**Background**

A regional water authority mows flood banks and ditch sides that are too steep for ride-on machines. Crews now use hand-held cutters, and slips are the main cause of injury. The authority will buy remote-controlled tracked lawn mowers by tender, and neighbouring road and rail bodies may order from the same contract.

**Goals**

- Cut a 550 mm swath.
- Drive up, down and across grass slopes of 45°.
- Set the cutting height from the handset, from 20 to 180 mm.
- At cuts below 100 mm, let the cutter ride over a 40 mm bump instead of digging in.
- Travel at 3.5 km/h or more, with 1,600 W of traction power in total.
- Work a six-hour shift away from the mains; refuelling on site is allowed.
- Obey the handset at 400 m.
- On a stop command or loss of radio, stop the blade within 3 s and hold the machine on the slope.

**Constraints**

- Size in any setting: at most 1,050 mm long, 1,050 mm wide and 700 mm high, for the depots' trailers and gates.
- Mass: at most 180 kg, ready to work.
- Electrical system: 24 V, charged from the depots' 10 A chargers. Electrics protected to IP54.
- Wet grass, mud, dust and hidden stones. The cutter must pass the thrown-object test of ISO 5395.
- Volume: 400 machines a year.
- Tender price: below €9,500 before tax.
- The maker is a grounds-care machinery firm. It has machining, plastics moulding, sheet and plate work, welding, coating and assembly, and regular suppliers of forgings, castings, extrusions, rubber goods, hydraulics, drives and electronics.

The designer's answer:

**What 45 degrees asks for**

At the 180 kg limit the slope pulls with 180 × 9.81 × sin 45° = 1,250 N. The tracks need a grip of tan 45° = 1.0, so the tread has to bite. The machine must also not tip backwards, so low weight and a long footprint come before everything else.

**Engine for the blade, batteries for the tracks**

The blade needs about 14 N m at 3,000 rpm, or 4.4 kW. Six hours of that is 26.4 kWh. At 150 Wh/kg, batteries alone would weigh 176 kg, which uses up the mass limit.

A petrol engine with hydrostatic track drives would do the work. It costs a pump, an oil tank and hoses, and the machine could not drive off a bank with its engine stopped. I choose a 4.5 kW vertical-shaft engine for the blade, a belt-driven 28 V, 70 A alternator, two 12 V, 15 Ah lead-acid batteries and two electric track drives. Lead-acid suits the price and the 24 V chargers.

**The cutter goes between the tracks**

A cutter ahead of the tracks would make the machine 726 + 816 = 1,542 mm long, against 1,050 allowed. So it hangs between them. The body is 600 mm wide, with a 150 mm track on each side, and the machine is about 940 mm wide. The deck is 564 mm wide in 3 mm steel, so the blade tips pass 4 mm from its walls. The price of this layout is that the tracks run outside the cut, so passes must overlap.

The batteries stand in the nose. I estimate the centre of mass at 35 mm behind the middle rollers and 260 mm up, with the rear idlers 316 mm behind those rollers. It tips nose uphill at atan(281/260) = 47°. With the 9.2 kg of batteries in the rear box, 764 mm further back, the centre would move 42 mm and the limit would fall to 43°.

**Torque into the track**

Eleven teeth at 60 mm pitch give 660 mm a turn and a working radius of 105 mm. The 1,250 N pull needs 131 N m, or 66 N m a side, plus rolling drag. An 800 W motor gives 2.55 N m at 3,000 rpm. Through 30:1 at 90% that is 69 N m at 100 rpm, and 138 N m at its peak. That leaves 3 N m a side for rolling drag on a climb, and 7 N m when one track takes the whole pull in a turn. Whether this is enough isn't shown, so measure the drag. A 33:1 gearbox would give 76 and 152 N m at 3.6 km/h, with a tenth more load on key and idlers.

At the peak the key on the 25 mm shaft bears 138,000 / 12.5 / (3 × 45) = 82 MPa. Reversing uphill at the peak, both runs round a front idler pull 1,314 N. With pretension I allow 3 kN a wheel, or 1.5 kN on each 6204 bearing, against a static rating of 6.6 kN.

The gearbox bolts to a 4 mm side plate backed by a 6 mm doubler. A square tube inside each plate carries the track's side load to the bulkhead and the front cross member.

**Lifting the deck and keeping it level**

Chains would lift the deck cheaply, but on a traverse it would swing downhill into the frame. Equal arms, 292 mm long, carry it as a parallelogram. Two self-locking actuators of 1,500 N turn the front cranks. With 45 kg at the top, the load is 441 N × 0.291 m = 128 N m. The actuators' lever there is 65.5 mm, so each pushes 980 N.

At the top the arms lie within 5° of the line through their pivots, where a parallelogram can fold the wrong way. A tie rod on each side, joined to levers that stand nearly square to it there, turns the rear arms with the front ones.

The actuator's pin lifts the front arm at the end of a slot, so the ground can raise the arm by a further 12°. At the lowest cut that is 46 mm. Skids, 5 mm thick, take the wear and stiffen the deck's sides beside the blade. They pass the doublers with 3 mm to spare.

**Cutting, and stopping**

The blade is a 56 × 4 mm bar of 42CrMo4 with raised wings; its tips run at 314 rad/s × 0.275 m = 86 m/s. A spring brake on the flywheel is held off by a solenoid, so a lost signal or a broken lead applies it. Blade, flywheel and alternator have about 0.048 kg m². The brake's 6 N m stops them in 0.048 × 314 / 6 = 2.5 s, and engine drag helps. Spring brakes on the track motors must each hold 66 / 30 = 2.2 N m to keep the machine on the slope; their order has yet to name a torque.

**Steelwork for 400 a year**

Large press tools or a cast chassis would not pay at this volume and price. Plates are laser-cut, folded and welded, and tenons in slots locate most of them, which keeps the jigs simple. The side plates, doublers, side tubes and anchor brackets are S355, most of the rest S235, and the covers 1.5 mm DC01.

The exceptions earn their tools. Each machine has twelve wheel shells, 4,800 a year, so they are pressed. Sprockets are cast in ductile iron because teeth, spokes and boss come in one piece. Skirts and curtains are die-cut from rubber sheet, and pins and bosses are turned. Tracks, gearmotors, actuators, engine, alternator and most of the electrics are bought.

**Leads to a deck that moves 191 mm**

Most of the electrics sit in a rear box with a lapped cover, foam tape, filter mats and eight split glands. The aerial leaves this steel box. Starter, alternator and throttle leads each hang in a loop between frame and deck, held only at its ends. The engine and alternator loops run forward and back, so their lower halves swing much as the lift arms do. The alternator's loop may swing against the fuel tank, and the throttle cable may lie on a window edge. Both need watching on the first machine, and the edge needs a rubber trim. A chafed lead could light the petrol, so a guard of 3 mm nitrile rubber, glued round the tank's rear corner, parts loop and tank.

**Assembly and service**

The chassis is welded and coated, then gets its wheels and drives. The deck is completed with engine, alternator, blade and arms, enters from below and is pinned. The idlers run back in their slots to let the tracks on. Electrics, batteries, hood and rear cover follow, and the curtains come last. The blade comes off from below with three bolts. A jack screw tightens the belt, and the clamp bolts are reached through holes in the cowl's lid.

**Check against the brief**

- Swath: met, 550 mm.
- Slope: missed with the deck right up, where the machine tips nose uphill at about 45°. The 47° at a cut of 136 mm is also too close for an estimated centre; with the deck down it is 53°. I estimate 50° nose downhill and 57° across. Climb with the deck down. Raised, it puts the centre some 280 mm up and as far ahead of the rear idlers, so these must go 80 mm back, with longer tracks: atan(360 / 280) = 52°. That takes a track beam of its own for each side, and a track of whole 60 mm links. Fewer sprocket teeth then hold the track, so test that it doesn't jump at peak torque. Grip, and the engine's lubrication at 45°, are to be tested. If the tread slips on wet grass, it needs spikes. Common splash-lubricated engines aren't rated for 45°, so the order must name one that is.
- Cutting height: met, 10 to 201 mm.
- Bump: missed. The travel is there, 46 mm at the lowest cut; whether the skids ride up is to be tested. A bump that lies between the skids meets the blade. The deck also needs a roller at each end and a free-turning dish under the blade, sized to keep the 20 mm cut and wide enough that a short bump can't come up between them. Test this forward and in reverse.
- Speed and traction power: met, 3.96 km/h and 1,600 W. At full output the alternator takes about 11 of the engine's 14 N m, and on the flat 2.5, but the blade alone needs 14. The engine must be stronger, or the blade be shown to need less; until then it must mow slowly, above all on steep climbs.
- Six-hour shift: possible with refuelling; how often the 1.2 litre tank needs it is to be tested. At full drive the motors take 1,600 / 0.85 / 28 = 67 A and the board 2.5 A, all of the alternator's 70 A, so log the batteries' charge too.
- Radio: the receiver is rated for 500 m and comes with its maker's own ten-channel handset; the range is to be tested on site.
- Blade stop and holding: 2.5 s worked out, which leaves 0.5 s for the receiver's fail-safe, so its delay must be set shorter; both to be tested.
- Size: met, 962 × 940 × 620 mm with the throttle lever upright. That leaves 1,050 − 962 = 88 mm, by which the front curtain can go further ahead if the deck's front roller needs the room.
- Mass: to be weighed on the first machine. The pieces add up to some 168 kg, and the leads, longer tracks, rollers, dish, corner flaps and any extra weight of the closed alternator or a stronger engine must share the 12 kg that are left.
- 24 V: met. 10 A charging: not met. The socket and its fuse are rated at just 10 A, and sealed 15 Ah batteries commonly take 0.3 × 15 = 4.5 A. A limiter behind the socket must hold the charger to that, which also spares socket and fuse, and the alternator needs a regulator that reads the batteries' current and does the same.
- IP54: missed at the alternator, whose air slots lie behind 6 mm louvres; it must be a closed IP54 unit. The charging socket's order must name IP54 too. The rest is to be tested. The main fuse lies in the nose, outside the box, where a plain cover would let spray in, so its holder is itself sealed to IP54.
- Wet grass, mud and dust: to be tested; lip seals guard the wheels' bearings.
- Thrown objects: to be tested. The end skirts reach 46 mm below the blade, so at a cut of 180 mm they hang 134 mm off the ground. Stones can fly out below, so rubber curtains hang from rails under the cross member and the rear box, 15 and 10 mm off the ground, the front one 6 mm ahead of the lowered deck. A stone can still slip out sideways between curtain and track, through 40 mm in front and 77 mm behind at the idlers' height, and some 50 mm more near the ground, where the track curves up. The longer tracks will narrow the rear gap, but beside each curtain 319 − 281 = 38 mm stay open. So each corner also needs a rubber flap inside the track, from the curtain's edge to the idler's axle.
- Price: not costed. Lead-acid batteries, electric drives in place of hydraulics, folded plate and few press tools serve it.

The model that follows doesn't yet have the longer tracks, the closed alternator, the window's edge trim, the deck's rollers and dish, the curtains' corner flaps, the charging limiter or the regulator that reads the batteries' current. Its release waits for all of them, and for orders that name the engine, track brakes and charging socket as set out above.

design.py (build123d, millimetres) builds the pieces and their assembly, and ends with product, the parts list, where each made piece names the folder of its shop programs. Its other words: bodies: what moves as one, the first standing still; joins: how the copies of a body hold; joints: a tree, each at 0 in the pose drawn; stops: copies that meet at the end of a range; loops: pins that close a linkage; couples: gears, screws, belts and cables; followers: pushed along until they touch; rolls: how it runs on the floor; cables: drawn only; order: each copy with the way it comes from, and how far; show: about six seconds of the product at work; along: threaded on before the wire is fixed; yearly: how many are made in a year; spec: the ratings, loads, sizes and flows of such a product; drives: what moves each axis; tools: tool points with their payload. Part 1 of 4:

FILE: design.py
"""Radio-controlled tracked slope mower, 550 mm cut. +x is the rear, -y the left side."""
import functools
import math

from build123d import *


SIDES = (-1, 1)  # left, right

# Body
HALF, PLATE, WALL, COVER = 300, 4, 3, 1.5  # half width; side plates and beams; deck; covers
INSIDE, COVER_GAP = HALF - PLATE, 0.5  # the covers' edges clear the side plates, and only their tabs touch
NOSE, TAIL, TOP = -396, 509, 556
HOOD_KNEE, HOOD_END, HOOD_SLOPE, NOSE_R = -70, -20, 19, 48
PANEL_KNEE, PANEL_SLOPE = 426, 35
BROW = TOP - (HOOD_KNEE - NOSE) * math.tan(math.radians(HOOD_SLOPE))
PANEL_FOOT = TOP - (TAIL - PANEL_KNEE) * math.tan(math.radians(PANEL_SLOPE))
CHIN, HOOD_LIP, HOOD_HEM = 264, 13, 12
COVER_LIP = 10  # the rear cover laps over the bulkhead
SEAL, SEAL_FITTED, SEAL_L = 6, 4.5, 48  # foam tape between the rear cover and the side plates, where there is no tab
RAIL_FROM, RAIL_TO, RAIL_W = -17, 341, 28
FOOT_FROM, FOOT_TO, FOOT_W = -262, 313, 68
WEB_LOW, WEB_HIGH, SILL = 434, 464, 324  # web between the windows; lower edge of the lower windows
POST_FROM, POST_TO, LINTEL = 68, 99, 520
TOW_HOLE, TOW_D = (-350, 269), 14
BULKHEAD_X, BULKHEAD_T, TRAY_Z, LEDGE = 345, 2, 275, 27
# The front cross member is the batteries' shelf, with a lip ahead of them and a heat shield behind
MEMBER_FROM, MEMBER_TO, MEMBER_Z, MEMBER_T = -393, -326, 280, 5
MEMBER_LIP, LIP_HALF, MEMBER_CORNER, SHIELD_X, SHIELD_H, SHIELD_HALF = 30, 285, -376, -275, 100, 195
# A square tube inside each side plate takes the track's side load to the bulkhead, and through its cap to the cross member
SIDE_TUBE, SIDE_TUBE_WALL, SIDE_TUBE_R, SIDE_TUBE_Z = 25, 3, 4.5, 267
CAP_W, CAP_H = 96, 48
TENON_L, TENON_PLAY, TENON_SHORT, MEMBER_TENON, TRAY_TENON, CAP_TENON = 15, 0.2, 0.5, -338, 430, 300
GUSSETS = {"Front": (-150, 74), "Middle": (0, 124), "Rear": (150, 96)}  # x, height
GUSSET_T, GUSSET_FOOT, GUSSET_TOE, GUSSET_TENON = 6, 67.5, 7, 40  # the toe passes the plate's foot and enters the track beam
DOUBLER_T, DOUBLER_FROM, DOUBLER_BORE = 6, 120, 22  # inside each side plate, behind the gearbox
PLUG_WELDS = [(215, 240), (300, 240), (200, 190), (265, 190), (335, 215)]
LEAD_TABS, LEAD_TAB_TOP, LEAD_TAB_W, LEAD_TAB_L, LEAD_D = (-250, -55, 120), 319.5, 22, 23, 9  # they carry the battery leads

# Cover tabs: start of the face (x, z), its direction, the tab's from, to and depth, and its screws (along, deep)
HOOD_TABS = [((NOSE, 0), 90, 298, 398, 22, [(316, 11), (382, 11)]),
             ((NOSE, BROW), HOOD_SLOPE, 52, 228, 29, [(72, 18), (207, 18)]),
             ((HOOD_KNEE, TOP), 0, 7, 41, 26, [(3, 16)])]
REAR_TABS = [((PANEL_KNEE, TOP), -PANEL_SLOPE, 5, 96, 22, [(10, 11), (91, 11)]),  # corner screws clear of the bends
             ((TAIL, PANEL_FOOT), -90, 100, 146, 22, [(123, 11)])]
TOP_SCREW_X, TOP_SCREWS = 359, (-274, -92, 92, 274)
BACK_SCREW_Z, BACK_SCREWS = 289, (-276, 0, 276)
CLEAR = {3: 3.4, 4: 4.5, 5: 5.5, 6: 6.6, 8: 9, 10: 11}
CLINCH = {5: (6.4, 8.7, 2), 6: (8.7, 11, 4)}  # self-clinching nuts: hole, body and its height

# Running gear: rubber track 150 x 60 x 32
TRACK_Y, TRACK_W, LINKS = 394, 150, 32
CARCASS, LUG_H, CORD, HORN_H, POCKET = 13, 13, 10, 29, 15.5
IDLER_R, ROLLER_R, SPROCKET_R = 80, 67, 95
AXLE_Z = CARCASS + LUG_H + IDLER_R
ROLLER_Z = CARCASS + LUG_H + ROLLER_R
FRONT_X, REAR_X = -288, 316
DRIVE = (215, 277)
TEETH, TOOTH_R, TOOTH_W, TOOTH_PHASE = 11, 109.5, 14, 79
RIM_W, RIM_R, SPOKE_T, SPOKE_W, WINDOW_R, BOSS_R, BOSS_IN, BOSS_OUT = 26, 83, 12, 33, 68, 22, 40, 8
# Gearbox shaft with a DIN 6885 B key: its flanks bear 41 MPa at the rated 69 N m, and 82 at the peak
SHAFT_D, SHAFT_COLLAR, KEY, KEY_DEEP, KEY_TOP, KEY_AT = 25, 32, (8, 7, 45), 4, 15.8, 78
SPROCKET_WASHER = (30, 13, 6)  # DIN 7349
BEAM_W, BEAM_TOP, BEAM_END, BEAM_R = 100, 144, 312, 37
SLOT_FROM, SLOT_TO, AXLE_HOLE = 243, 335, 20.4
WELL_W, WELL_END, WELL_MID = 44, 175, 135  # the end wells let the idlers run right back, to change the track
LUG_X, LUG_T, LUG_W, LUG_OUT, ROD_OUT, ROD_L, ROD_PLAIN = 210, 6, 28, 26, 14, 110, 14
ANGLE_BACK, ANGLE_FRONT, ANGLE_W, ANGLE_T, ANGLE_BEND = 15, 24, 34, 5, 6
SHELL_T, SHELL_RIM, SHELL_HUB, SHELL_BEND, SHELL_GAP, SEAM_GAP = 2.5, 15, 19, 5, 0.1, 0.1
HUB_D, HUB_L, BEARING_D, BEARING_W = 60, 64, 47, 14  # two sealed 6204 bearings against a shoulder
SEAT_D = BEARING_D - 0.02  # N7
HUB_BORE, HUB_RELIEF = 31, (41, 1)  # the shoulder centres the middle spacer, and bears on the outer rings only
SPACER_D, SPACER_BORE, SPACER_L, SPACER_LEAD = 30, 20.5, 21.2, 1.5  # the stack is 0.4 under the beam's inside width
LIP_SEAL_W = 7  # DIN 3760 seals 30 x 47 keep the outer spacers in the wheel
AXLE_D, AXLE_L, AXLE_TAP, AXLE_DRILL = 19.95, BEAM_W - 1, 25, 31  # once plated, it slides through the 6204 bearings
AXLE_WASHER = (28, 10.5, 4)  # DIN 6340: it bridges the axle's hole
WHEELS = {"front idler": (FRONT_X, AXLE_Z), "roller": (0, ROLLER_Z), "rear idler": (REAR_X, AXLE_Z)}
MOTOR_UP, MOTOR_R, GEARBOX_T = 80, 50, 46
GEARBOX_BOLTS = [(-49.5, 23), (49.5, 23), (-34.5, -35), (34.5, -35)]

# Lift: two parallelograms, cutting height 10 to 200. Tie rods turn the rear arms with the bell cranks, and keep the deck level at the top.
PIVOT, REAR_PIVOT, ANCHOR = (-284, 299), (2, 304), (-99.5, 359)
CRANK_TIP, CRANK_PIN, CRANK_SPARE = (-35.5, 106), (-5, 69), (-24, 57)
ARM, TIE_LEVER, LEVER_TIP = (279, -85), (30, 70), 13  # pivot to hanger pin and to tie rod
FLOAT = 12  # degrees by which the ground can lift the bell cranks off the ram pins and the cross tube
CHEEK_T, ARM_T, ARM_HUB, ARM_TIP, PLAY = 6, 8, 16, 14, 0.3
PIVOT_BOSS_D, SPIGOT_D, FRONT_BOSS_L, REAR_BOSS_L, BUSH_D, BUSH_FLANGE = 32, 28, 46, 32, 22, 3
TIP_BUSH_D, TIP_BUSH_L, BUSH_TIGHT = 18, 12, 0.04  # bushes are s7 in H7 seats
CHEEK_IN = HALF + BUSH_FLANGE + PLAY
CRANK_OUT = HALF - FRONT_BOSS_L - BUSH_FLANGE - PLAY
REAR_ARM_OUT = HALF - REAR_BOSS_L - BUSH_FLANGE - PLAY
ACTUATOR_Y = (CHEEK_IN + CRANK_OUT) / 2
ROD_PIN = (PIVOT[0] + CRANK_PIN[0], PIVOT[1] + CRANK_PIN[1])
REACH, RETRACTED, STROKE = math.dist(ANCHOR, ROD_PIN), 155, 50
RAM_D, RAM_HOLE, EYE_W, BOOT_LEAN, BOOT_L = 20, 8, 37, 20, 14
BRACKET_T, BRACKET_BACK, BRACKET_BEND, BRACKET_OUT, BRACKET_FOOT = 6, 40, 8, 258, 19
TUBE_D, TUBE_WALL, TUBE_L = 20, 4, 2 * (CHEEK_IN + CHEEK_T + 3)
TUBE_PIN_D, TUBE_EDGE = 5, 0.8
TUBE_PIN_Y = CHEEK_IN - TUBE_PIN_D / 2 - 0.5
HANGER_T, HANGER_FOOT, HANGER_R, HANGER_SLOT = 6, 56, 13, 3  # the rear pins are clamped in a slot, where the tie rods put them
ROD_SPACER = (14, 8.2, 15.6)  # outside, bore, length
ROD_END_H, ROD_END_W, ROD_END_TAP, TIE_ROD_L, WASHER_T = 36, 12, 16, 240, 1.6  # M8 rod ends to ISO 12240-4 K
TIE_Y = CRANK_OUT - ARM_T - WASHER_T - ROD_END_W / 2
PIN_LEAD, PIN_SHOULDER, PIN_RUN_OUT = 0.8, 0.25, 2  # the run-out is in pitches
PIN_SOCKET = {12: (5, 6), 8: (4, 4)}  # hexagon socket in the threaded end, to hold a round-headed pin: across flats, depth
# Shoulder pins: head diameter and height, shank diameter and length, thread and its stub's length
FRONT_PIN = (24, 3, 15.95, CHEEK_IN + CHEEK_T + 0.1 - CRANK_OUT, 12, 24)
REAR_PIN = (24, 3, 15.95, CHEEK_IN - REAR_ARM_OUT, 12, 17)
HANGER_PIN = (18, 3, 11.95, TIP_BUSH_L + 0.4, 8, 18)
RAM_PIN = (14, 5, 7.95, CHEEK_IN + CHEEK_T - CRANK_OUT + ARM_T + 0.8, 6, 12)  # hexagon head, across flats; its shank bears in both cranks
RAM_SEAT = (RAM_HOLE + 0.03, CHEEK_T)  # pressed into the cheek, which carries it while the deck floats
RAM_WASHER = (17, 6.4, 3)  # DIN 7349: it keeps the nut off the run-out
ANCHOR_PIN = (12, 2.5, 7.95, HALF + 0.1 - BRACKET_OUT + BRACKET_T + 0.8)  # head, shank, and the length to its groove
E_GROOVE, E_WIDTH, E_END = 7, 0.95, 2.5  # DIN 6799 groove

# Deck
DECK_X, DECK_Z, DECK_L, DECK_W = 24, 198, 726, 564
DECK_END, DECK_SIDE = 36, 69
SKID_T, SKID_L, SKID_FLAT, SKID_TOP, SKID_NOSE, SKID_SOLE = 5, 384, 292, 30, 62, 71  # skids stiffen the sides beside the blade
SKID_HOLES, SKID_HOLE_D = [(s * 170, -46) for s in SIDES], 8  # pinned here for welding
SKIRT_W, SKIRT_H, SKIRT_T, FLAPS, FLAP_H = 562, 106, 4, 5, 76
STRIP_H, STRIP_T, SKIRT_BOLTS, SKIRT_PITCH, BOLT_DROP = 26, 2, 9, 63, 15
SIDE_SKIRT_L, SIDE_SKIRT_H, SIDE_SKIRT_T, SIDE_RIVETS, SIDE_PITCH, SIDE_DROP, RIVET_HOLE = 170, 96, 2, 2, 120, 22, 4.9
SIDE_SKIRT_X = 282  # corner flaps: folded in, they stay outside the blade's circle
# Curtains on the frame stop the stones that pass below the skirts. Front or rear, the rail's outer face, and the underside that it is welded to
CURTAINS = [(-1, -436, MEMBER_Z), (1, 501, TRAY_Z)]
CURTAIN_H, CURTAIN_FLAP_H, CURTAIN_DROP, CURTAIN_RAIL_HALF = 236, 200, 42, 270
CURTAIN_RAIL = [(-102, 0), (-82, 0, WALL), (-82, -22, WALL), (0, -22, WALL), (0, -56)]  # it passes under the hood's lip, and clears the raised deck
ENGINE_X, ENGINE_PCD, ENGINE_HOLE, CRANKSHAFT_D = 8, 203, 60, 25  # vertical-shaft engine flange
ALTERNATOR_C, ALTERNATOR_FEET, ALTERNATOR_HOLE, BELT_TAKE_UP = 218.6, (56, 120), 90, 28
# The alternator stands on a slide, which a jack screw draws back; its clamp bolts are reached through the cowl's lid
SLIDE, SLIDE_T, SLIDE_BOLTS, HEAD_SLOT, SOCKET_HOLE = (176, 164), 4, (124, 140), 18, 20
JACK_FACE, JACK_HALF, JACK_H, JACK_Y, JACK_Z, JACK_LUG_X, JACK_LUG_W = 74, 54, 30, 44, 19, 319, 21
ENGINE_PULLEY, ALTERNATOR_PULLEY, PULLEY_W, PULLEY_DROP = 112, 80, 18, 17  # pitch diameters for an AX 710 belt
BELT_W, BELT_H, BELT_PITCH, BELT_FLANK, GROOVE_H = 13, 8, 3.3, 17, 11  # ISO 4183: 34 degrees for an A belt on pulleys up to 118
BLADE_BOSS_D, BLADE_BOSS_NECK, BLADE_BOSS_L, BLADE_BOSS_FLANGE, BLADE_BOLTS = 70, 42, 22, 10, 54
CRANK_KEY_W, CRANK_KEY_TOP = 8, 15.8
CUT, BLADE_W, BLADE_T, BLADE_BEND, BLADE_DROP, BLADE_FLAT, BLADE_RAMP = 550, 56, 4, 8, 10, 62, 36
WING_FROM, WING_ROOT, WING_W, WING_ANGLE, EDGE_FROM, EDGE_ANGLE = 196, 8, 26, 30, 140, 30
BLADE_SEAT = PULLEY_DROP + PULLEY_W / 2 + BLADE_BOSS_L  # under the deck's top
GUARD_FROM, GUARD_TO, GUARD_W, GUARD_H, GUARD_FLANGE, GUARD_HOLE = -66, 306, 160, 31, 22, 76  # belt guard
GUARD_SCREWS = [(x, s * 92) for x in (110, 270) for s in SIDES]
COWL_X, COWL_L, COWL_W, COWL_H, COWL_FOOT = 224, 160, 220, 230, 24
COWL_SCREWS = [(x, s * 123) for x in (-60, 60) for s in SIDES]
LOUVRE_L, LOUVRE_W, LOUVRE_PITCH, LOUVRES, LOUVRE_TOP = 124, 6, 12, 8, 28

# Lamps and controls
LAMP_Y, LAMP_Z, LAMP_W, LAMP_H, LAMP_T, LAMP_STUDS, LAMP_SOCKET = 182, 342, 126, 72, 17, 80, 7
CAGE_SCREWS, CAGE_FOOT, CAGE_H, CAGE_FOOT_H = (150, 42), 85, 48, 60
THROTTLE, THROTTLE_PEG, THROTTLE_T, THROTTLE_LEAN = (139, 542), (24, -11), 32, 15
FILTER, FILTER_SCREWS, FILTER_OPENING = (419, 392), 82.5, (78, 78, 14)
FAN, FAN_SIZE, FAN_SCREWS, FAN_T, FAN_FILTER_T = (424, 392), 80, 71.5, 25, 5
SOCKET, SOCKET_SCREWS = (403, 494), 40
ISOLATOR, ISOLATOR_D, ISOLATOR_STUDS = (459, 475), 30, 18
GASKET_D, GASKET_T, GASKET_FITTED = 39, 1.5, 1.2  # under the isolator's flange
DISPLAY, DISPLAY_CUT = (35, -140), (66, 40)  # places are down the panel, across; the cut is across, down
SIGNAL, STOP, START, PLUG = (39, -50), (39, 28), (39, 105), (39, 181)
TIES = (-36, 120, 255)
CLIP, CLIP_OUT, COWL_TIE = (-250, 446), 5, (52, COWL_H - LOUVRE_TOP - (LOUVRES - 1.5) * LOUVRE_PITCH)
# Service loops for the lift. A bundle's bight lies ahead of, outside and above its tie on the cowl, so the lower run swings as the lift arms do
BIGHT, UPPER_TIE = (190, 55, 45), COWL_H - LOUVRE_TOP - LOUVRE_PITCH / 2
THROTTLE_TIE, THROTTLE_D, THROTTLE_BEND = ((LOUVRE_L + COWL_L) / 4, COWL_H - LOUVRE_TOP), 5, 50  # behind the top louvre

# Batteries: in the nose, where they keep it down on a climb
BATTERY, BATTERY_X, POLES, POLE_OFF, MAIN_FUSE = (98, 151, 95), -334, 130, -39, (-358, -215)
STRAP_X, STRAP_W, STRAP_T, STRAP_FOOT, STRAP_SCREW = -307, 30, 3, 28, 177
PAD_W, PAD_T, PAD_FITTED, PAD_LEG = 20, 8, 5.5, 50  # foam, squeezed by a third
BATTERY_Y, BATTERY_Z = BATTERY[1] / 2, MEMBER_Z + MEMBER_T

# Rear box. Places on the bulkhead are y, z.
BOX_X = BULKHEAD_X + BULKHEAD_T
CONTROLLER, CONTROLLER_SCREWS = (0, 496), (220, 84)
BOARD, BOARD_SIZE, BOARD_T, BOARD_LIFT = (0, 356), (170, 110), 1.6, 10
BOARD_HOLES = [(x, s * 49) for x in (-79, 0, 79) for s in SIDES]
CONTACTOR, STARTER_FUSE, MINUS_POST, SOLENOID, UNIT_SCREWS, UNIT_STUDS = (-140, 330), (-212, 345), (212, 345), (140, 330), 66, 32
CHARGE_FUSE, BOARD_FUSE, LIFT_BREAKER, HOLDER_SCREWS = (-262, 420), (-160, 410), (-125, 410), 56
RECEIVER, RECEIVER_SCREWS = (160, 418), 60
GLAND_D, GLAND_OUT, GLAND_IN = 32, 35, 10  # split glands: the leads' plugs pass the bare hole
GLAND_Z, HARNESS_Y, MOTOR_LEAD_Y, DECK_LEAD_Y, BATTERY_GLAND = 505, 266, 210, 148, (268, 328)
GLANDS = [(s * y, z) for y, z in ((HARNESS_Y, GLAND_Z), (MOTOR_LEAD_Y, GLAND_Z), (DECK_LEAD_Y, GLAND_Z), BATTERY_GLAND) for s in SIDES]
PLUGS = {"left lift": (-66, 43), "right lift": (-52, 43), "left lamp": (-32, 44), "controller": (-14, 44), "panel": (18, 44), "receiver": (42, 44),
         "right lamp": (62, 44), "lift supply": (-62, -46), "supply": (-22, -46), "coils": (40, -44), "fan": (62, -46)}  # on the relay board

UP = (Align.CENTER, Align.CENTER, Align.MIN)
DOWN = (Align.CENTER, Align.CENTER, Align.MAX)


# ---------------------------------------------------------------- sketch helpers

def outline(*points):
    """A face from corners (x, y) or (x, y, radius)."""
    corners = []
    for k, point in enumerate(points):
        here = Vector(*point[:2])
        back, on = ((Vector(*points[i % len(points)][:2]) - here).normalized() for i in (k - 1, k + 1))
        radius = point[2] if len(point) > 2 else 0
        half = math.radians(back.get_angle(on)) / 2
        cut = radius / math.tan(half)
        crown = here + (back + on).normalized() * (radius / math.sin(half) - radius) if radius else None
        corners.append((here + back * cut, crown, here + on * cut))
    edges = []
    for (start, crown, end), after in zip(corners, corners[1:] + corners[:1]):
        if crown:
            edges.append(Edge.make_three_point_arc(start, crown, end))
        if (after[0] - end).length > 1e-6:
            edges.append(Edge.make_line(end, after[0]))
    face = Face(Wire(edges))
    return face if face.normal_at().Z > 0 else -face


def folded(thickness, *points):
    """The section of a bent sheet that lies to the right of a line of corners (x, y, inside radius)."""
    ways = [(Vector(*b[:2]) - Vector(*a[:2])).normalized() for a, b in zip(points, points[1:])]
    near, far = [], []
    for point, a, b in zip(points, ways[:1] + ways, ways + ways[-1:]):
        shift = Vector(a.Y + b.Y, -a.X - b.X) * (thickness / (1 + a.dot(b)))
        radii = (0, 0) if len(point) < 3 else (point[2], point[2] + thickness)[::1 if a.cross(b).Z > 0 else -1]
        near.append((*point[:2], radii[0]))
        far.append((point[0] + shift.X, point[1] + shift.Y, radii[1]))
    return outline(*near, *far[::-1])


def band(*circles):
    """The line of an endless band round circles (x, y, radius), taken anticlockwise."""
    touch = []
    for a, b in zip(circles, circles[1:] + circles[:1]):
        touch.append(math.atan2(b[1] - a[1], b[0] - a[0]) - math.acos((a[2] - b[2]) / math.dist(a[:2], b[:2])))
    rim = lambda c, turn: Vector(c[0] + c[2] * math.cos(turn), c[1] + c[2] * math.sin(turn))
    edges = []
    for k, circle in enumerate(circles):
        middle = touch[k - 1] + (touch[k] - touch[k - 1]) % math.tau / 2
        edges.append(Edge.make_three_point_arc(rim(circle, touch[k - 1]), rim(circle, middle), rim(circle, touch[k])))
        edges.append(Edge.make_line(rim(circle, touch[k]), rim(circles[(k + 1) % len(circles)], touch[k])))
    return Wire(edges)


def on_band(line, distance):
    """A place on a band: x points outward, y along the band, z across it."""
    u = distance % line.length / line.length
    way = line.tangent_at(u)
    return Plane(line.position_at(u), x_dir=(way.Y, -way.X, 0), z_dir=(0, 0, 1))


def along(start, angle, distance, deep=0):
    """The point (x, z) so far along a cover's face, and so deep under it."""
    c, s = math.cos(math.radians(angle)), math.sin(math.radians(angle))
    return start[0] + distance * c + deep * s, start[1] + distance * s - deep * c


def tab_screws(tabs):
    return [along(start, angle, *screw) for start, angle, *_, screws in tabs for screw in screws]


def grid(centre, across, high):
    return [(centre[0] + i * across / 2, centre[1] + k * high / 2) for i in SIDES for k in SIDES]


def pair(centre, apart, upright=False):
    return [(centre[0] + i * apart / 2 * (not upright), centre[1] + i * apart / 2 * upright) for i in SIDES]


def moved(place, by):
    return place[0] + by[0], place[1] + by[1]


def mortise(wide, high):
    """The slot for a tenon of this section."""
    return wide + 2 * TENON_PLAY, high + 2 * TENON_PLAY


def tenon(start, way, deep):
    """The corners of a tenon, so deep, in the middle of an edge that runs this way with the plate on its left."""
    half, out = Vector(*way) * TENON_L / 2, Vector(way[1], -way[0]) * (deep - TENON_SHORT)
    return [tuple(Vector(*start) + step)[:2] for step in (-half, out - half, out + half, half)]


def ring(centre, diameter, angles):
    return [(centre + diameter / 2 * math.cos(math.radians(a)), diameter / 2 * math.sin(math.radians(a))) for a in angles]


def panel(down, across):
    """A plane on the sloping control panel; its y points up the slope."""
    x, z = along((PANEL_KNEE, TOP), -PANEL_SLOPE, down)
    return Plane((x, across, z), x_dir=(0, 1, 0), z_dir=(math.sin(math.radians(PANEL_SLOPE)), 0, math.cos(math.radians(PANEL_SLOPE))))


ENGINE_BOLTS = ring(ENGINE_X, ENGINE_PCD, (60, 180, 300))
ALTERNATOR_X = ENGINE_X + ALTERNATOR_C
ALTERNATOR_BOLTS, SLIDE_HOLES = grid((ALTERNATOR_X, 0), *ALTERNATOR_FEET), grid((ALTERNATOR_X, 0), *SLIDE_BOLTS)
COWL_HOLES = [(COWL_X + x, y) for x, y in COWL_SCREWS]
SKIRT_HOLES = [(k - SKIRT_BOLTS // 2) * SKIRT_PITCH for k in range(SKIRT_BOLTS)]
SIDE_HOLES = [(k - (SIDE_RIVETS - 1) / 2) * SIDE_PITCH for k in range(SIDE_RIVETS)]
UNIT_HOLES = pair(CONTACTOR, UNIT_SCREWS) + pair(STARTER_FUSE, UNIT_SCREWS, True) + pair(MINUS_POST, UNIT_SCREWS, True) + pair(SOLENOID, UNIT_SCREWS)
SMALL_HOLES = pair(RECEIVER, RECEIVER_SCREWS) + [hole for place in (CHARGE_FUSE, BOARD_FUSE, LIFT_BREAKER) for hole in pair(place, HOLDER_SCREWS, True)]
MEMBER_THREADS = {6: pair((STRAP_X, 0), 2 * STRAP_SCREW, True), 5: pair(MAIN_FUSE, UNIT_SCREWS, True)}
BOARD_POSTS = [moved(BOARD, place) for place in BOARD_HOLES]
HANGERS = {"Front": (PIVOT, CRANK_OUT), "Rear": (REAR_PIVOT, REAR_ARM_OUT)}  # pivot, the arm's outer face
HANGER_FACE = ARM_T + BUSH_FLANGE + 0.2  # from an arm's outer face to its hanger
ARM_ENDS = [(s, moved(pivot, ARM), face) for pivot, face in HANGERS.values() for s in SIDES]
GUSSET_MORTISES = {name: (x, BEAM_TOP + PLATE + GUSSET_TENON) for name, (x, _) in GUSSETS.items()}


# ---------------------------------------------------------------- welded chassis

@functools.cache
def side_blank():
    """What both side plates share, as the left one: the outer face lies on y = 0."""
    rail_root, foot_root = TOP - 2 * PLATE, BEAM_TOP + 2 * PLATE
    with BuildPart() as plate:
        with BuildSketch(Plane.XZ):
            add(outline((NOSE, CHIN, 6), (-372, CHIN, 3), (-370, 252, 8), (-333, 252, 8), (-330, CHIN, 4), (-205, CHIN, 52),
                        (-205, 160, 50), (FOOT_FROM, 160, 3), (FOOT_FROM, foot_root), (FOOT_TO, foot_root), (372, 170, 10),
                        (372, 259, 46), (TAIL, 259, 12), (TAIL, PANEL_FOOT, 3), (PANEL_KNEE, TOP, 3), (HOOD_KNEE, TOP, 3),
                        (NOSE, BROW, NOSE_R)))
            # actuator window, with the tongue that takes the anchor pin
            add(outline((-363, SILL, 48), (-90, SILL, 2), (-115, 365.5, 10), (POST_FROM, 411, 9), (POST_FROM, WEB_LOW, 9),
                        (-318, WEB_LOW, 40), (-363, 421, 18)), mode=Mode.SUBTRACT)
            add(outline((-190, WEB_HIGH, 6), (POST_FROM, WEB_HIGH, 14), (POST_FROM, LINTEL, 14), (-17, LINTEL, 20)), mode=Mode.SUBTRACT)
            add(outline((POST_TO, WEB_HIGH, 14), (355, WEB_HIGH, 6), (186, LINTEL, 20), (POST_TO, LINTEL, 14)), mode=Mode.SUBTRACT)
            # motor window
            add(outline((POST_TO, SILL, 14), (BULKHEAD_X - 2, SILL, 55), (BULKHEAD_X - 2, WEB_LOW, 30), (POST_TO, WEB_LOW, 12)), mode=Mode.SUBTRACT)
            with Locations((DRIVE[0], DRIVE[1] + MOTOR_UP)):
                Circle(MOTOR_R + 3, mode=Mode.SUBTRACT)
            with Locations(((RAIL_FROM + RAIL_TO) / 2, TOP)):
                Rectangle(RAIL_TO - RAIL_FROM, 2 * (TOP - rail_root), mode=Mode.SUBTRACT)
            with Locations((RAIL_FROM - PLATE / 2, TOP), (RAIL_TO + PLATE / 2, TOP)):
                SlotOverall(6 * PLATE, PLATE, rotation=90, mode=Mode.SUBTRACT)  # bend reliefs
            with Locations(*tab_screws(HOOD_TABS + REAR_TABS)):
                Circle(CLEAR[6] / 2, mode=Mode.SUBTRACT)
            with Locations(*[(DRIVE[0] + x, DRIVE[1] + z) for x, z in GEARBOX_BOLTS]):
                Circle(CLEAR[8] / 2, mode=Mode.SUBTRACT)
            with Locations(PIVOT, REAR_PIVOT):
                Circle(SPIGOT_D / 2 + 0.1, mode=Mode.SUBTRACT)
            with Locations(ANCHOR):
                Circle(4.1, mode=Mode.SUBTRACT)
            with Locations(TOW_HOLE):
                Circle(TOW_D / 2, mode=Mode.SUBTRACT)
            for places, section in (([(MEMBER_TENON, MEMBER_Z + MEMBER_T / 2)], (TENON_L, MEMBER_T)),
                                    ([(TRAY_TENON, TRAY_Z + WALL / 2)], (TENON_L, WALL)),  # the floor lies on its lower edge
                                    ([(MEMBER_TO + MEMBER_T / 2, CAP_TENON)], (MEMBER_T, TENON_L)),
                                    ([(ANCHOR[0] + BRACKET_BACK - BRACKET_T / 2, ANCHOR[1])], (BRACKET_T, TENON_L)),
                                    ([(x, LEAD_TAB_TOP - WALL / 2) for x in LEAD_TABS], (TENON_L, WALL)),
                                    (GUSSET_MORTISES.values(), (GUSSET_T, TENON_L))):
                with Locations(*places):
                    Rectangle(*mortise(*section), mode=Mode.SUBTRACT)
        extrude(amount=-PLATE)
        with BuildSketch(Plane.YZ.offset(RAIL_FROM)):
            add(folded(PLATE, (0, rail_root), (0, TOP, PLATE), (RAIL_W, TOP)))
        extrude(amount=RAIL_TO - RAIL_FROM)
        with BuildSketch(Plane.YZ.offset(FOOT_FROM)):
            add(folded(PLATE, (-FOOT_W, BEAM_TOP + PLATE), (0, BEAM_TOP + PLATE, PLATE), (0, foot_root)))
        extrude(amount=FOOT_TO - FOOT_FROM)
        with Locations(*[(x, -GUSSET_FOOT, BEAM_TOP) for x, _ in GUSSETS.values()]):
            Box(*mortise(GUSSET_T, 2 * GUSSET_TOE), PLATE, align=UP, mode=Mode.SUBTRACT)  # notches for the gussets' toes
    return plate.part


def make_left_side_plate():
    with BuildPart() as plate:
        add(side_blank())
        with BuildSketch(Plane.XZ):
            with Locations(FILTER):
                RectangleRounded(*FILTER_OPENING)
            with Locations(*grid(FILTER, FILTER_SCREWS, FILTER_SCREWS)):
                Circle(2)  # M4
            with Locations(SOCKET):
                RectangleRounded(27, 21, 3)
            with Locations(*pair(SOCKET, SOCKET_SCREWS)):
                Circle(1.5)  # M3
            with Locations(ISOLATOR):
                Circle(ISOLATOR_D / 2 + 0.2)
            with Locations(THROTTLE):
                Circle(CLEAR[6] / 2)
                with Locations(THROTTLE_PEG):
                    Circle(2.6)
        extrude(amount=-PLATE, mode=Mode.SUBTRACT)
    return plate.part


def make_right_side_plate():
    with BuildPart() as plate:
        add(side_blank().mirror(Plane.XZ))
        with BuildSketch(Plane.XZ):
            with Locations(FAN):
                for radius, sweep_angle in ((34, 70), (24, 62), (14, 46)):  # fan grille
                    for turn in range(0, 360, 90):
                        SlotArc(Edge.make_circle(radius, start_angle=turn + 45 - sweep_angle / 2, end_angle=turn + 45 + sweep_angle / 2), 5)
                Circle(6)
            with Locations(*grid(FAN, FAN_SCREWS, FAN_SCREWS)):
                Circle(CLEAR[4] / 2)
        extrude(amount=PLATE, mode=Mode.SUBTRACT)
    return plate.part


def make_doubler():
    """Carries the gearbox's overhang and the track's side load into the side tube; welded all round and through its slots."""
    low = BEAM_TOP + 3 * PLATE
    with BuildPart() as plate:
        with BuildSketch():
            add(outline((DOUBLER_FROM, low, 20), (FOOT_TO, low), (368, 174, 8), (368, TRAY_Z), (BULKHEAD_X, TRAY_Z, 3), (BULKHEAD_X, SIDE_TUBE_Z),
                        (DOUBLER_FROM, SIDE_TUBE_Z, 5)))
            with Locations(*[moved(DRIVE, place) for place in GEARBOX_BOLTS]):
                Circle(DOUBLER_BORE / 2, mode=Mode.SUBTRACT)
            with Locations(*PLUG_WELDS):
                SlotOverall(30, 12, mode=Mode.SUBTRACT)
            with Locations(GUSSET_MORTISES["Rear"]):
                Rectangle(*mortise(GUSSET_T, TENON_L), mode=Mode.SUBTRACT)
        extrude(amount=DOUBLER_T / 2, both=True)
    return plate.part


SADDLES = [(x, z - SIDE_TUBE_Z - SIDE_TUBE / 2) for x, z in (PIVOT, REAR_PIVOT)]


def make_side_tube():
    """Its axis is x; the pivot bosses lie in its saddles."""
    with BuildPart() as tube:
        with BuildSketch(Plane.YZ.offset(BULKHEAD_X)):
            RectangleRounded(SIDE_TUBE, SIDE_TUBE, SIDE_TUBE_R)
            offset(amount=-SIDE_TUBE_WALL, mode=Mode.SUBTRACT)
        extrude(amount=MEMBER_TO + MEMBER_T - BULKHEAD_X)
        with BuildSketch(Plane.XZ):
            with Locations(*SADDLES):
                Circle(PIVOT_BOSS_D / 2)
        extrude(amount=SIDE_TUBE, both=True, mode=Mode.SUBTRACT)
    return tube.part


def make_tube_cap():
    """Closes the side tube and braces the cross member. The side plate lies on x = 0, and y is the height."""
    top, knee = SIDE_TUBE_Z + CAP_H, -SIDE_TUBE - 5
    with BuildPart() as cap:
        with BuildSketch():
            add(outline((0, SIDE_TUBE_Z), *tenon((0, CAP_TENON), (0, 1), PLATE), (0, top), (knee, top, 10), (-CAP_W, BATTERY_Z + 6, 3),
                        (-CAP_W, MEMBER_Z - 6, 3), (knee, SIDE_TUBE_Z, 10)))
        extrude(amount=MEMBER_T / 2, both=True)
    return cap.part


def make_lead_tab():
    """Its top lies on z = 0 and the side plate on y = 0; a tie passes through its slot."""
    half = LEAD_TAB_W / 2
    with BuildPart() as tab:
        with BuildSketch():
            add(outline((-half, 0), *tenon((0, 0), (1, 0), PLATE), (half, 0), (half, LEAD_TAB_L, 4), (-half, LEAD_TAB_L, 4)))
            with Locations((0, LEAD_TAB_L - LEAD_D - 2)):
                SlotOverall(10, 4, mode=Mode.SUBTRACT)
        extrude(amount=-WALL)
    return tab.part


def make_track_beam():
    """As the right one; the left one is the same piece, turned end for end."""
    half, root = BEAM_W / 2, BEAM_TOP - 2 * PLATE
    with BuildPart() as beam:
        with BuildSketch(Plane.YZ):
            add(folded(PLATE, (-half, root), (-half, BEAM_TOP, PLATE), (half, BEAM_TOP, PLATE), (half, root)))
        extrude(amount=BEAM_END, both=True)
        with BuildSketch(Plane.XZ.offset(half - PLATE), Plane.XZ.offset(-half)):
            tip, low = BEAM_END + BEAM_R, AXLE_Z - BEAM_R
            add(outline((-tip, low, 35), (tip, low, 35), (tip, root, 31), (-tip, root, 31)))
            with Locations(*pair((0, AXLE_Z), SLOT_FROM + SLOT_TO)):
                SlotOverall(SLOT_TO - SLOT_FROM, AXLE_HOLE, mode=Mode.SUBTRACT)
            with Locations((0, ROLLER_Z)):
                Circle(AXLE_HOLE / 2, mode=Mode.SUBTRACT)
            with Locations(*pair((0, AXLE_Z), 2 * LUG_X)):
                Rectangle(*mortise(LUG_T, TENON_L), mode=Mode.SUBTRACT)
        extrude(amount=PLATE)
        with BuildSketch(Plane.XY.offset(BEAM_TOP)):
            SlotOverall(WELL_MID, WELL_W)
            with Locations(*pair((0, 0), 2 * BEAM_END)):
                SlotOverall(2 * (BEAM_END - WELL_END), WELL_W)
            with Locations(*[(x, HALF + GUSSET_FOOT - GUSSET_TOE / 2 - TRACK_Y) for x, _ in GUSSETS.values()]):
                Rectangle(*mortise(GUSSET_T, GUSSET_TOE))
        extrude(amount=-PLATE, mode=Mode.SUBTRACT)
    return beam.part


def gusset(height, wall=PLATE):
    """Its tenon passes through a wall so thick."""
    heel, toe = GUSSET_FOOT - GUSSET_TOE, TENON_SHORT - 2 * PLATE
    with BuildPart() as part:
        with BuildSketch():
            add(outline((6, 0), (heel, 0), (heel, toe), (GUSSET_FOOT, toe), (GUSSET_FOOT, 3, 3), (7, height, 3), (0, height),
                        *tenon((0, GUSSET_TENON), (0, -1), wall), (0, 6)))
        extrude(amount=GUSSET_T / 2, both=True)
    return part.part


def make_front_gusset():
    return gusset(GUSSETS["Front"][1])


def make_middle_gusset():
    return gusset(GUSSETS["Middle"][1])


def make_rear_gusset():
    return gusset(GUSSETS["Rear"][1], PLATE + DOUBLER_T)


def make_tension_lug():
    with BuildPart() as lug:
        with BuildSketch():
            add(outline((0, -LUG_W / 2), (LUG_OUT, -LUG_W / 2, 8), (LUG_OUT, LUG_W / 2, 8), (0, LUG_W / 2), *tenon((0, 0), (0, -1), PLATE)))
            with Locations((ROD_OUT, 0)):
                Circle(CLEAR[10] / 2, mode=Mode.SUBTRACT)
        extrude(amount=LUG_T / 2, both=True)
    return lug.part


def make_cross_member():
    with BuildPart() as member:
        with BuildSketch(Plane.XZ):
            add(folded(MEMBER_T, (MEMBER_TO, MEMBER_Z), (MEMBER_FROM, MEMBER_Z, MEMBER_T), (MEMBER_FROM, MEMBER_Z + MEMBER_LIP)))
        extrude(amount=LIP_HALF, both=True)
        with BuildSketch(Plane.XZ):
            add(folded(MEMBER_T, (SHIELD_X, MEMBER_Z + SHIELD_H), (SHIELD_X, MEMBER_Z, MEMBER_T), (MEMBER_TO, MEMBER_Z)))
        extrude(amount=SHIELD_HALF, both=True)
        with Locations(((MEMBER_CORNER + MEMBER_TO) / 2, 0, MEMBER_Z)):
            Box(MEMBER_TO - MEMBER_CORNER, 2 * INSIDE, MEMBER_T, align=UP)
        with Locations((MEMBER_TENON, 0, MEMBER_Z)):
            Box(TENON_L, 2 * (HALF - TENON_SHORT), MEMBER_T, align=UP)
        fillet(member.edges().filter_by(Axis.X).filter_by_position(Axis.Z, MEMBER_Z + MEMBER_LIP - 1, MEMBER_Z + SHIELD_H + 1), 8)
        for d, places in MEMBER_THREADS.items():
            with Locations(*[(*place, BATTERY_Z) for place in places]):
                Hole(d / 2, MEMBER_T)
    return member.part


def make_bulkhead():
    """Front wall and floor of the rear box, with a ledge at each end for the cover."""
    back, top, t = TAIL - COVER, TOP - COVER, BULKHEAD_T
    with BuildPart() as bulkhead:
        with BuildSketch(Plane.XZ):
            add(folded(t, (back, TRAY_Z + LEDGE), (back, TRAY_Z, t), (BULKHEAD_X, TRAY_Z, t), (BULKHEAD_X, top, t), (BULKHEAD_X + LEDGE, top)))
        extrude(amount=INSIDE, both=True)
        with Locations((TRAY_TENON, 0, TRAY_Z)):
            Box(TENON_L, 2 * (HALF - TENON_SHORT), t, align=UP)
        with BuildSketch(Plane.YZ.offset(BULKHEAD_X)):
            for places, diameter in ((GLANDS, GLAND_D + 0.2), (grid(CONTROLLER, *CONTROLLER_SCREWS), CLEAR[6]), (BOARD_POSTS, 4.2),
                                     (UNIT_HOLES, CLINCH[5][0]), (SMALL_HOLES, 3)):
                with Locations(*places):
                    Circle(diameter / 2)
        extrude(amount=t, mode=Mode.SUBTRACT)
        with Locations(*[(TOP_SCREW_X, y, top) for y in TOP_SCREWS], *[Plane((back, y, BACK_SCREW_Z), z_dir=(1, 0, 0)) for y in BACK_SCREWS]):
            Hole(CLINCH[6][0] / 2, t)
    return bulkhead.part


def sleeve(outside, bore, length, edge=0.5):
    with BuildPart() as part:
        Cylinder(outside / 2, length, align=UP)
        Cylinder(bore / 2, length, align=UP, mode=Mode.SUBTRACT)
        if edge:
            chamfer(part.edges().filter_by(GeomType.CIRCLE), edge)
    return part.part


def pivot_boss(length):
    """Its spigot, from z = 0, lies in the side plate, and its shoulder against it."""
    with BuildPart() as boss:
        Cylinder(SPIGOT_D / 2, PLATE, align=UP)
        with Locations((0, 0, PLATE)):
            Cylinder(PIVOT_BOSS_D / 2, length - PLATE, align=UP)
        Hole(BUSH_D / 2)
        rims = boss.edges().filter_by(GeomType.CIRCLE).group_by(Axis.Z)
        chamfer(rims[0] + rims[-1], 0.5)
    return boss.part


def make_front_boss():
    return pivot_boss(FRONT_BOSS_L)


def make_rear_boss():
    return pivot_boss(REAR_BOSS_L)


def make_anchor_bracket():
    """Inner cheek of the actuator's rear pin. The pin is z; the side plate lies toward +z."""
    gap = INSIDE - BRACKET_OUT
    with BuildPart() as bracket:
        with BuildSketch(Plane.XZ):
            add(folded(BRACKET_T, (BRACKET_BACK, gap), (BRACKET_BACK, -BRACKET_T, BRACKET_BEND), (-10, -BRACKET_T)))
        extrude(amount=BRACKET_FOOT, both=True)
        with BuildSketch(Plane.XY.offset(-BRACKET_T)):
            add(outline((-10, -9, 8), (22, -BRACKET_FOOT), (BRACKET_BACK, -BRACKET_FOOT), (BRACKET_BACK, BRACKET_FOOT), (22, BRACKET_FOOT), (-10, 9, 8)))
            Circle(4.1, mode=Mode.SUBTRACT)
        extrude(amount=gap + BRACKET_T, mode=Mode.INTERSECT)
        with Locations((BRACKET_BACK - BRACKET_T / 2, 0, gap)):
            Box(BRACKET_T, TENON_L, PLATE - TENON_SHORT, align=UP)
    return bracket.part


# ---------------------------------------------------------------- covers

def side_tab(start, angle, begin, end, depth, screws):
    """A tab folded in along a cover's left edge: the notch that it needs, and the tab."""
    x, z = along(start, angle, begin)
    way = Vector(math.cos(math.radians(angle)), 0, math.sin(math.radians(angle)))
    edge = Plane((x, -INSIDE, z), x_dir=way, z_dir=(0, -1, 0))  # y points out of the cover
    length, bend = end - begin, 2 * COVER
    with BuildPart() as notch:
        with BuildSketch(Plane(edge.origin, x_dir=way, z_dir=edge.y_dir)):
            with Locations((length / 2, 0)):
                Rectangle(length, 2 * bend)
            with Locations((-COVER / 2, 0), (length + COVER / 2, 0)):
                SlotOverall(2 * (bend + COVER), COVER, rotation=90)
        extrude(amount=-COVER)
    with BuildPart() as tab:
        with BuildSketch(Plane(edge.origin, x_dir=(0, 1, 0), z_dir=way)):
            add(folded(COVER, (0, -bend), (0, 0, COVER), (bend, 0)))
        extrude(amount=length)
        with BuildSketch(edge):
            add(outline((0, -bend), (0, -depth, 4), (length, -depth, 4), (length, -bend)))
            for far, deep in screws:
                with Locations((far - begin, -deep)):
                    if min(far - begin, end - far) < 8:
                        Circle(min(10, deep - bend - 1))  # an ear round a screw at the tab's end
                    Circle(CLINCH[6][0] / 2, mode=Mode.SUBTRACT)
        extrude(amount=-COVER)
    return notch.part, tab.part


def make_hood():
    with BuildPart() as hood:
        with BuildSketch(Plane.XZ):
            add(folded(COVER, (NOSE + HOOD_LIP, CHIN), (NOSE, CHIN + HOOD_LIP, COVER), (NOSE, BROW, NOSE_R - COVER),
                       (HOOD_KNEE, TOP, COVER), (HOOD_END, TOP, COVER), (HOOD_END, TOP - HOOD_HEM)))
        extrude(amount=INSIDE - COVER_GAP, both=True)
        for notch, tab in [side_tab(*row) for row in HOOD_TABS]:
            add([notch, notch.mirror(Plane.XZ)], mode=Mode.SUBTRACT)
            add([tab, tab.mirror(Plane.XZ)])
        with BuildSketch(Plane.YZ.offset(NOSE)):
            with Locations(*pair((0, LAMP_Z), 2 * LAMP_Y)):
                Circle(6)  # lamp lead
                with GridLocations(LAMP_STUDS, 0, 2, 1):
                    Circle(CLEAR[4] / 2)
                with GridLocations(*CAGE_SCREWS, 2, 2):
                    Circle(CLINCH[6][0] / 2)
        extrude(amount=COVER, mode=Mode.SUBTRACT)
    return hood.part

def make_rear_cover():
    lip = BULKHEAD_X - COVER_GAP - COVER
    with BuildPart() as cover:
        with BuildSketch(Plane.XZ):
            add(folded(COVER, (lip, TOP - COVER_LIP), (lip, TOP, COVER), (PANEL_KNEE, TOP, COVER), (TAIL, PANEL_FOOT, COVER), (TAIL, TRAY_Z + 1)))
        extrude(amount=INSIDE - COVER_GAP, both=True)
        for notch, tab in [side_tab(*row) for row in REAR_TABS]:
            add([notch, notch.mirror(Plane.XZ)], mode=Mode.SUBTRACT)
            add([tab, tab.mirror(Plane.XZ)])
        with BuildSketch(panel(*DISPLAY)):
            Rectangle(*DISPLAY_CUT)
        extrude(amount=-COVER, mode=Mode.SUBTRACT)
        for place, diameter in ((SIGNAL, 22.3), (STOP, 22.3), (START, 19.2), (PLUG, 22)):  # 22.3: IEC 60947-5-1 mounting hole
            with Locations(panel(*place)):
                Hole(diameter / 2, COVER)
        with Locations(*[(TOP_SCREW_X, y, TOP) for y in TOP_SCREWS], *[Plane((TAIL, y, BACK_SCREW_Z), z_dir=(1, 0, 0)) for y in BACK_SCREWS]):
            Hole(CLEAR[6] / 2, COVER)
    return cover.part


def make_lamp_cage():
    leg, front = LAMP_W / 2 + 1 + COVER, LAMP_T + 0.5 + COVER
    with BuildPart() as cage:
        with BuildSketch(Plane.XZ):
            add(folded(COVER, (-CAGE_FOOT, COVER), (-leg, COVER, COVER), (-leg, front, COVER), (leg, front, COVER), (leg, COVER, COVER), (CAGE_FOOT, COVER)))
        extrude(amount=CAGE_FOOT_H / 2, both=True)
        with BuildSketch():
            rail, foot = CAGE_H / 2, CAGE_FOOT_H / 2
            add(outline((0, 0), (CAGE_FOOT, 0), (CAGE_FOOT, foot, 6), (leg + 3, foot, 2), (leg + 3, rail), (44, rail, 4), (15, 10, 4), (0, 10)))
            add(outline((19, 0), (56, 0), (56, rail - 5, 2), (45, rail - 5, 2), (19, 6, 2)), mode=Mode.SUBTRACT)
            mirror(about=Plane.XZ)
            mirror(about=Plane.YZ)
            with GridLocations(0, 5, 1, 3):
                SlotOverall(24, 2.4, mode=Mode.SUBTRACT)
            with GridLocations(*CAGE_SCREWS, 2, 2):
                Circle(CLEAR[6] / 2, mode=Mode.SUBTRACT)
        extrude(amount=front, mode=Mode.INTERSECT)
        with BuildSketch(Plane.YZ):
            with Locations((0, front / 2)), GridLocations(6.5, 0, 6, 1):
                Circle(1.75)
        extrude(amount=leg, both=True, mode=Mode.SUBTRACT)
    return cage.part


# ---------------------------------------------------------------- wheels and tensioners

def shell_line(radius, end=SEAM_GAP / 2):
    """The outside of a wheel shell, from its axis to its rim."""
    return [(0, SHELL_HUB), (HUB_D / 2 + 5, SHELL_HUB, 10), (radius, SHELL_RIM, SHELL_BEND), (radius, end)]


def wheel_shell(radius):
    """Half of a wheel: a shallow drawn cup with a conical face. Two are welded rim to rim."""
    with BuildPart() as shell:
        with BuildSketch(Plane.XZ):
            add(folded(SHELL_T, *shell_line(radius)))
        revolve(axis=Axis.Z)
        Hole(HUB_D / 2 + SHELL_GAP)
    return shell.part


def make_idler_shell():
    return wheel_shell(IDLER_R)


def make_roller_shell():
    return wheel_shell(ROLLER_R)


SEAT_DEEP = (HUB_L - SPACER_L) / 2


def make_wheel_hub():
    with BuildPart() as hub:
        Cylinder(HUB_D / 2, HUB_L)
        Hole(HUB_BORE / 2)
        with Locations(*[Plane((0, 0, s * HUB_L / 2), z_dir=(0, 0, s)) for s in SIDES]):
            CounterBoreHole(HUB_RELIEF[0] / 2, SEAT_D / 2, SEAT_DEEP, SEAT_DEEP + HUB_RELIEF[1])
        rims = hub.edges().filter_by(GeomType.CIRCLE).group_by(Axis.Z)
        chamfer(rims[0] + rims[-1], 0.5)
    return hub.part


def make_wheel_spacer():
    return sleeve(SPACER_D, SPACER_BORE, SPACER_L, SPACER_LEAD)


def make_axle():
    with BuildPart() as axle:
        Cylinder(AXLE_D / 2, AXLE_L)
        chamfer(axle.edges().filter_by(GeomType.CIRCLE), 0.8)
        with Locations(*[Plane((0, 0, s * AXLE_L / 2), z_dir=(0, 0, s)) for s in SIDES]):
            CounterBoreHole(4.25, 5, AXLE_TAP, AXLE_DRILL)  # M10
    return axle.part


def make_tension_angle():
    """The axle bolt is z; the rod leaves toward +x."""
    with BuildPart() as angle:
        with BuildSketch(Plane.XZ):
            add(folded(ANGLE_T, (ANGLE_FRONT, LUG_OUT), (ANGLE_FRONT, 0, ANGLE_BEND), (-ANGLE_BACK, 0)))
        extrude(amount=ANGLE_W / 2, both=True)
        fillet(angle.edges().filter_by(Axis.Z).group_by(Axis.X)[0] + angle.edges().filter_by(Axis.X).group_by(Axis.Z)[-1], 4)
        Hole(CLEAR[10] / 2)
    return angle.part


def make_tension_rod():
    with BuildPart() as rod:
        Cylinder(5, ROD_L, align=UP)  # M10
    return rod.part


def sprocket_casting(stock=0):
    """The sprocket before it is bored, with machining stock on both ends of its boss."""
    rim, web, draft = RIM_W / 2, SPOKE_T / 2, 0.5
    with BuildPart() as wheel:
        with BuildSketch(Plane.XZ):  # the half above the parting line
            add(outline((0, 0), (SPROCKET_R, 0), (SPROCKET_R - draft, rim, 2), (RIM_R + draft, rim, 2), (RIM_R, web, 4), (0, web)))
        revolve(axis=Axis.Z)
        with BuildSketch() as windows:
            Circle(WINDOW_R)
            Rectangle(2 * WINDOW_R, SPOKE_W, mode=Mode.SUBTRACT)
            Rectangle(SPOKE_W, 2 * WINDOW_R, mode=Mode.SUBTRACT)
            fillet(windows.vertices(), 7)
        extrude(amount=web, taper=-3, mode=Mode.SUBTRACT)
        with BuildSketch():
            with PolarLocations(0, TEETH, TOOTH_PHASE):
                add(outline((SPROCKET_R - 5, -13), (TOOTH_R, -6.5, 3), (TOOTH_R, 6.5, 3), (SPROCKET_R - 5, 13)))
        extrude(amount=TOOTH_W / 2, taper=3)
        roots = wheel.edges().filter_by_position(Axis.Z, 1, TOOTH_W / 2 + 0.1).filter_by(lambda e: abs(math.hypot(*list(e.center())[:2]) - SPROCKET_R) < 1.5)
        fillet(roots.filter_by(lambda e: e.bounding_box().max.Z < TOOTH_W / 2 + 0.1), 2.2)
        mirror(about=Plane.XY)
        with BuildSketch(Plane.XZ):
            add(outline((0, -BOSS_IN - stock), (BOSS_R - 1, -BOSS_IN - stock), (BOSS_R, -web, 4), (BOSS_R + 4, -web), (BOSS_R, web),
                        (BOSS_R - 2 - stock, BOSS_OUT + stock), (0, BOSS_OUT + stock)))
        revolve(axis=Axis.Z)
    return wheel.part


def make_sprocket():
    with BuildPart() as wheel:
        add(sprocket_casting())
        Hole(SHAFT_D / 2)
        chamfer(wheel.edges(Select.LAST).filter_by(GeomType.CIRCLE), 0.5)
        Box(KEY_TOP, KEY[0], 2 * BOSS_IN, align=(Align.MIN, Align.CENTER, Align.CENTER), mode=Mode.SUBTRACT)
    return wheel.part


# ---------------------------------------------------------------- lift

def lever_outline():
    return outline((-14, -17, 16), (24, -15, 5), (33, -1, 4), (4, 56, 20), (9, 78, 11), (-16, 88, 14), (-19, 128, 17), (-60, 118, 17))


def make_crank_cheek():
    with BuildPart() as cheek:
        with BuildSketch():
            add(lever_outline())
            for place, diameter in (((0, 0), 16.2), (CRANK_TIP, TUBE_D + 0.3), (CRANK_PIN, RAM_HOLE), (CRANK_SPARE, 7)):
                with Locations(place):
                    Circle(diameter / 2, mode=Mode.SUBTRACT)
        extrude(amount=CHEEK_T / 2, both=True)
    return cheek.part


def float_slot(place, wide, turn):
    """The way of a pin that falls back from a bell crank by so many degrees."""
    start = math.degrees(math.atan2(place[1], place[0]))
    with BuildSketch() as slot:
        SlotArc(Edge.make_circle(math.hypot(*place), start_angle=start - turn, end_angle=start), wide)
    return slot.sketch


def make_bell_crank():
    """The deck's weight holds the front ends of its slot and its fork against the ram pin and the cross tube."""
    slots = [float_slot(CRANK_PIN, 8.2, FLOAT), float_slot(CRANK_TIP, TUBE_D + 0.3, 2 * FLOAT)]
    with BuildPart() as crank:
        with BuildSketch():
            add(lever_outline())
            add(Face(band((0, 0, ARM_HUB + 6), (*ARM, ARM_TIP))))
            add(Face(band((0, 0, ARM_HUB + 6), (*TIE_LEVER, LEVER_TIP), (*CRANK_PIN, LEVER_TIP))))
            add(slots, mode=Mode.SUBTRACT)
            for place, diameter in (((0, 0), 12.2), (TIE_LEVER, 8.2), (ARM, TIP_BUSH_D)):
                with Locations(place):
                    Circle(diameter / 2, mode=Mode.SUBTRACT)
        extrude(amount=ARM_T / 2, both=True)
    return crank.part


def make_rear_arm():
    with BuildPart() as arm:
        with BuildSketch():
            add(Face(band((0, 0, ARM_HUB), (*ARM, ARM_TIP))))
            add(Face(band((0, 0, ARM_HUB), (*TIE_LEVER, LEVER_TIP))))
            for place, diameter in (((0, 0), 12.2), (TIE_LEVER, 8.2), (ARM, TIP_BUSH_D)):
                with Locations(place):
                    Circle(diameter / 2, mode=Mode.SUBTRACT)
        extrude(amount=ARM_T / 2, both=True)
    return arm.part


def make_cross_tube():
    with BuildPart() as tube:
        Cylinder(TUBE_D / 2, TUBE_L)
        Hole(TUBE_D / 2 - TUBE_WALL)
        chamfer(tube.edges(Select.LAST).filter_by(GeomType.CIRCLE), TUBE_EDGE)
        with Locations(*[Plane((0, 0, s * TUBE_PIN_Y), z_dir=(1, 0, 0)) for s in SIDES]):
            Cylinder(TUBE_PIN_D / 2, TUBE_D, mode=Mode.SUBTRACT)
    return tube.part


def shoulder_pin(head, high, shank, length, thread, stub, hexagon=False):
    """The head's underside lies on z = 0; a lock nut draws the shoulder against a plate or a washer."""
    with BuildPart() as pin:
        with BuildSketch():
            RegularPolygon(head / 2, 6, major_radius=False) if hexagon else Circle(head / 2)
        extrude(amount=high)
        Cylinder(shank / 2, length, align=DOWN)
        Cylinder(thread / 2, length + stub, align=DOWN)
        rounds = pin.edges().filter_by(GeomType.CIRCLE).sort_by(Axis.Z)
        chamfer([rounds[0]] if hexagon else [rounds[0], rounds[-1]], PIN_LEAD)
        chamfer(pin.edges().filter_by_position(Axis.Z, -length - 0.01, 0.01 - length).sort_by(SortBy.RADIUS)[-1], PIN_SHOULDER)
        if not hexagon:
            flats, deep = PIN_SOCKET[thread]
            with BuildSketch(Plane.XY.offset(-length - stub)):
                RegularPolygon(flats / 2, 6, major_radius=False)
            extrude(amount=deep, mode=Mode.SUBTRACT)
            with Locations((0, 0, -length - stub)):
                Cylinder(flats / 2 - 0.05, deep + 1.5, align=UP, mode=Mode.SUBTRACT)
    return pin.part


def make_front_pin():
    return shoulder_pin(*FRONT_PIN)


def make_rear_pin():
    return shoulder_pin(*REAR_PIN)


def make_hanger_pin():
    return shoulder_pin(*HANGER_PIN)


def make_anchor_pin():
    """A clevis pin with a groove for an E-clip; the head's underside lies on z = 0."""
    head, high, shank, length = ANCHOR_PIN
    with BuildPart() as pin:
        Cylinder(head / 2, high, align=UP)
        Cylinder(shank / 2, length + E_WIDTH + E_END, align=DOWN)
        rounds = pin.edges().filter_by(GeomType.CIRCLE).sort_by(Axis.Z)
        chamfer([rounds[0], rounds[-1]], PIN_LEAD)
        with BuildSketch(Plane.XY.offset(-length)):
            Circle(shank)
            Circle(E_GROOVE / 2, mode=Mode.SUBTRACT)
        extrude(amount=-E_WIDTH, mode=Mode.SUBTRACT)
    return pin.part


def make_ram_pin():
    with BuildPart() as pin:
        add(shoulder_pin(*RAM_PIN, hexagon=True))
        Cylinder(RAM_SEAT[0] / 2, RAM_SEAT[1], align=DOWN)
    return pin.part


def make_ram_spacer():
    return sleeve(*ROD_SPACER, 0.3)


def hanger(pivot, slot=0):
    """A lug on the deck; its pin is the origin."""
    low = DECK_Z - pivot[1] - ARM[1]
    with BuildPart() as lug:
        with BuildSketch():
            add(outline((-HANGER_FOOT / 2, low), *tenon((0, low), (1, 0), WALL), (HANGER_FOOT / 2, low), (HANGER_FOOT / 2, low + 6, 3), (10, HANGER_R, 12),
                        (-10, HANGER_R, 12), (-HANGER_FOOT / 2, low + 6, 3)))
            SlotCenterToCenter(slot, 8.2, mode=Mode.SUBTRACT) if slot else Circle(4.1, mode=Mode.SUBTRACT)
        extrude(amount=HANGER_T / 2, both=True)
    return lug.part


def make_front_hanger():
    return hanger(PIVOT)


def make_rear_hanger():
    return hanger(REAR_PIVOT, HANGER_SLOT)
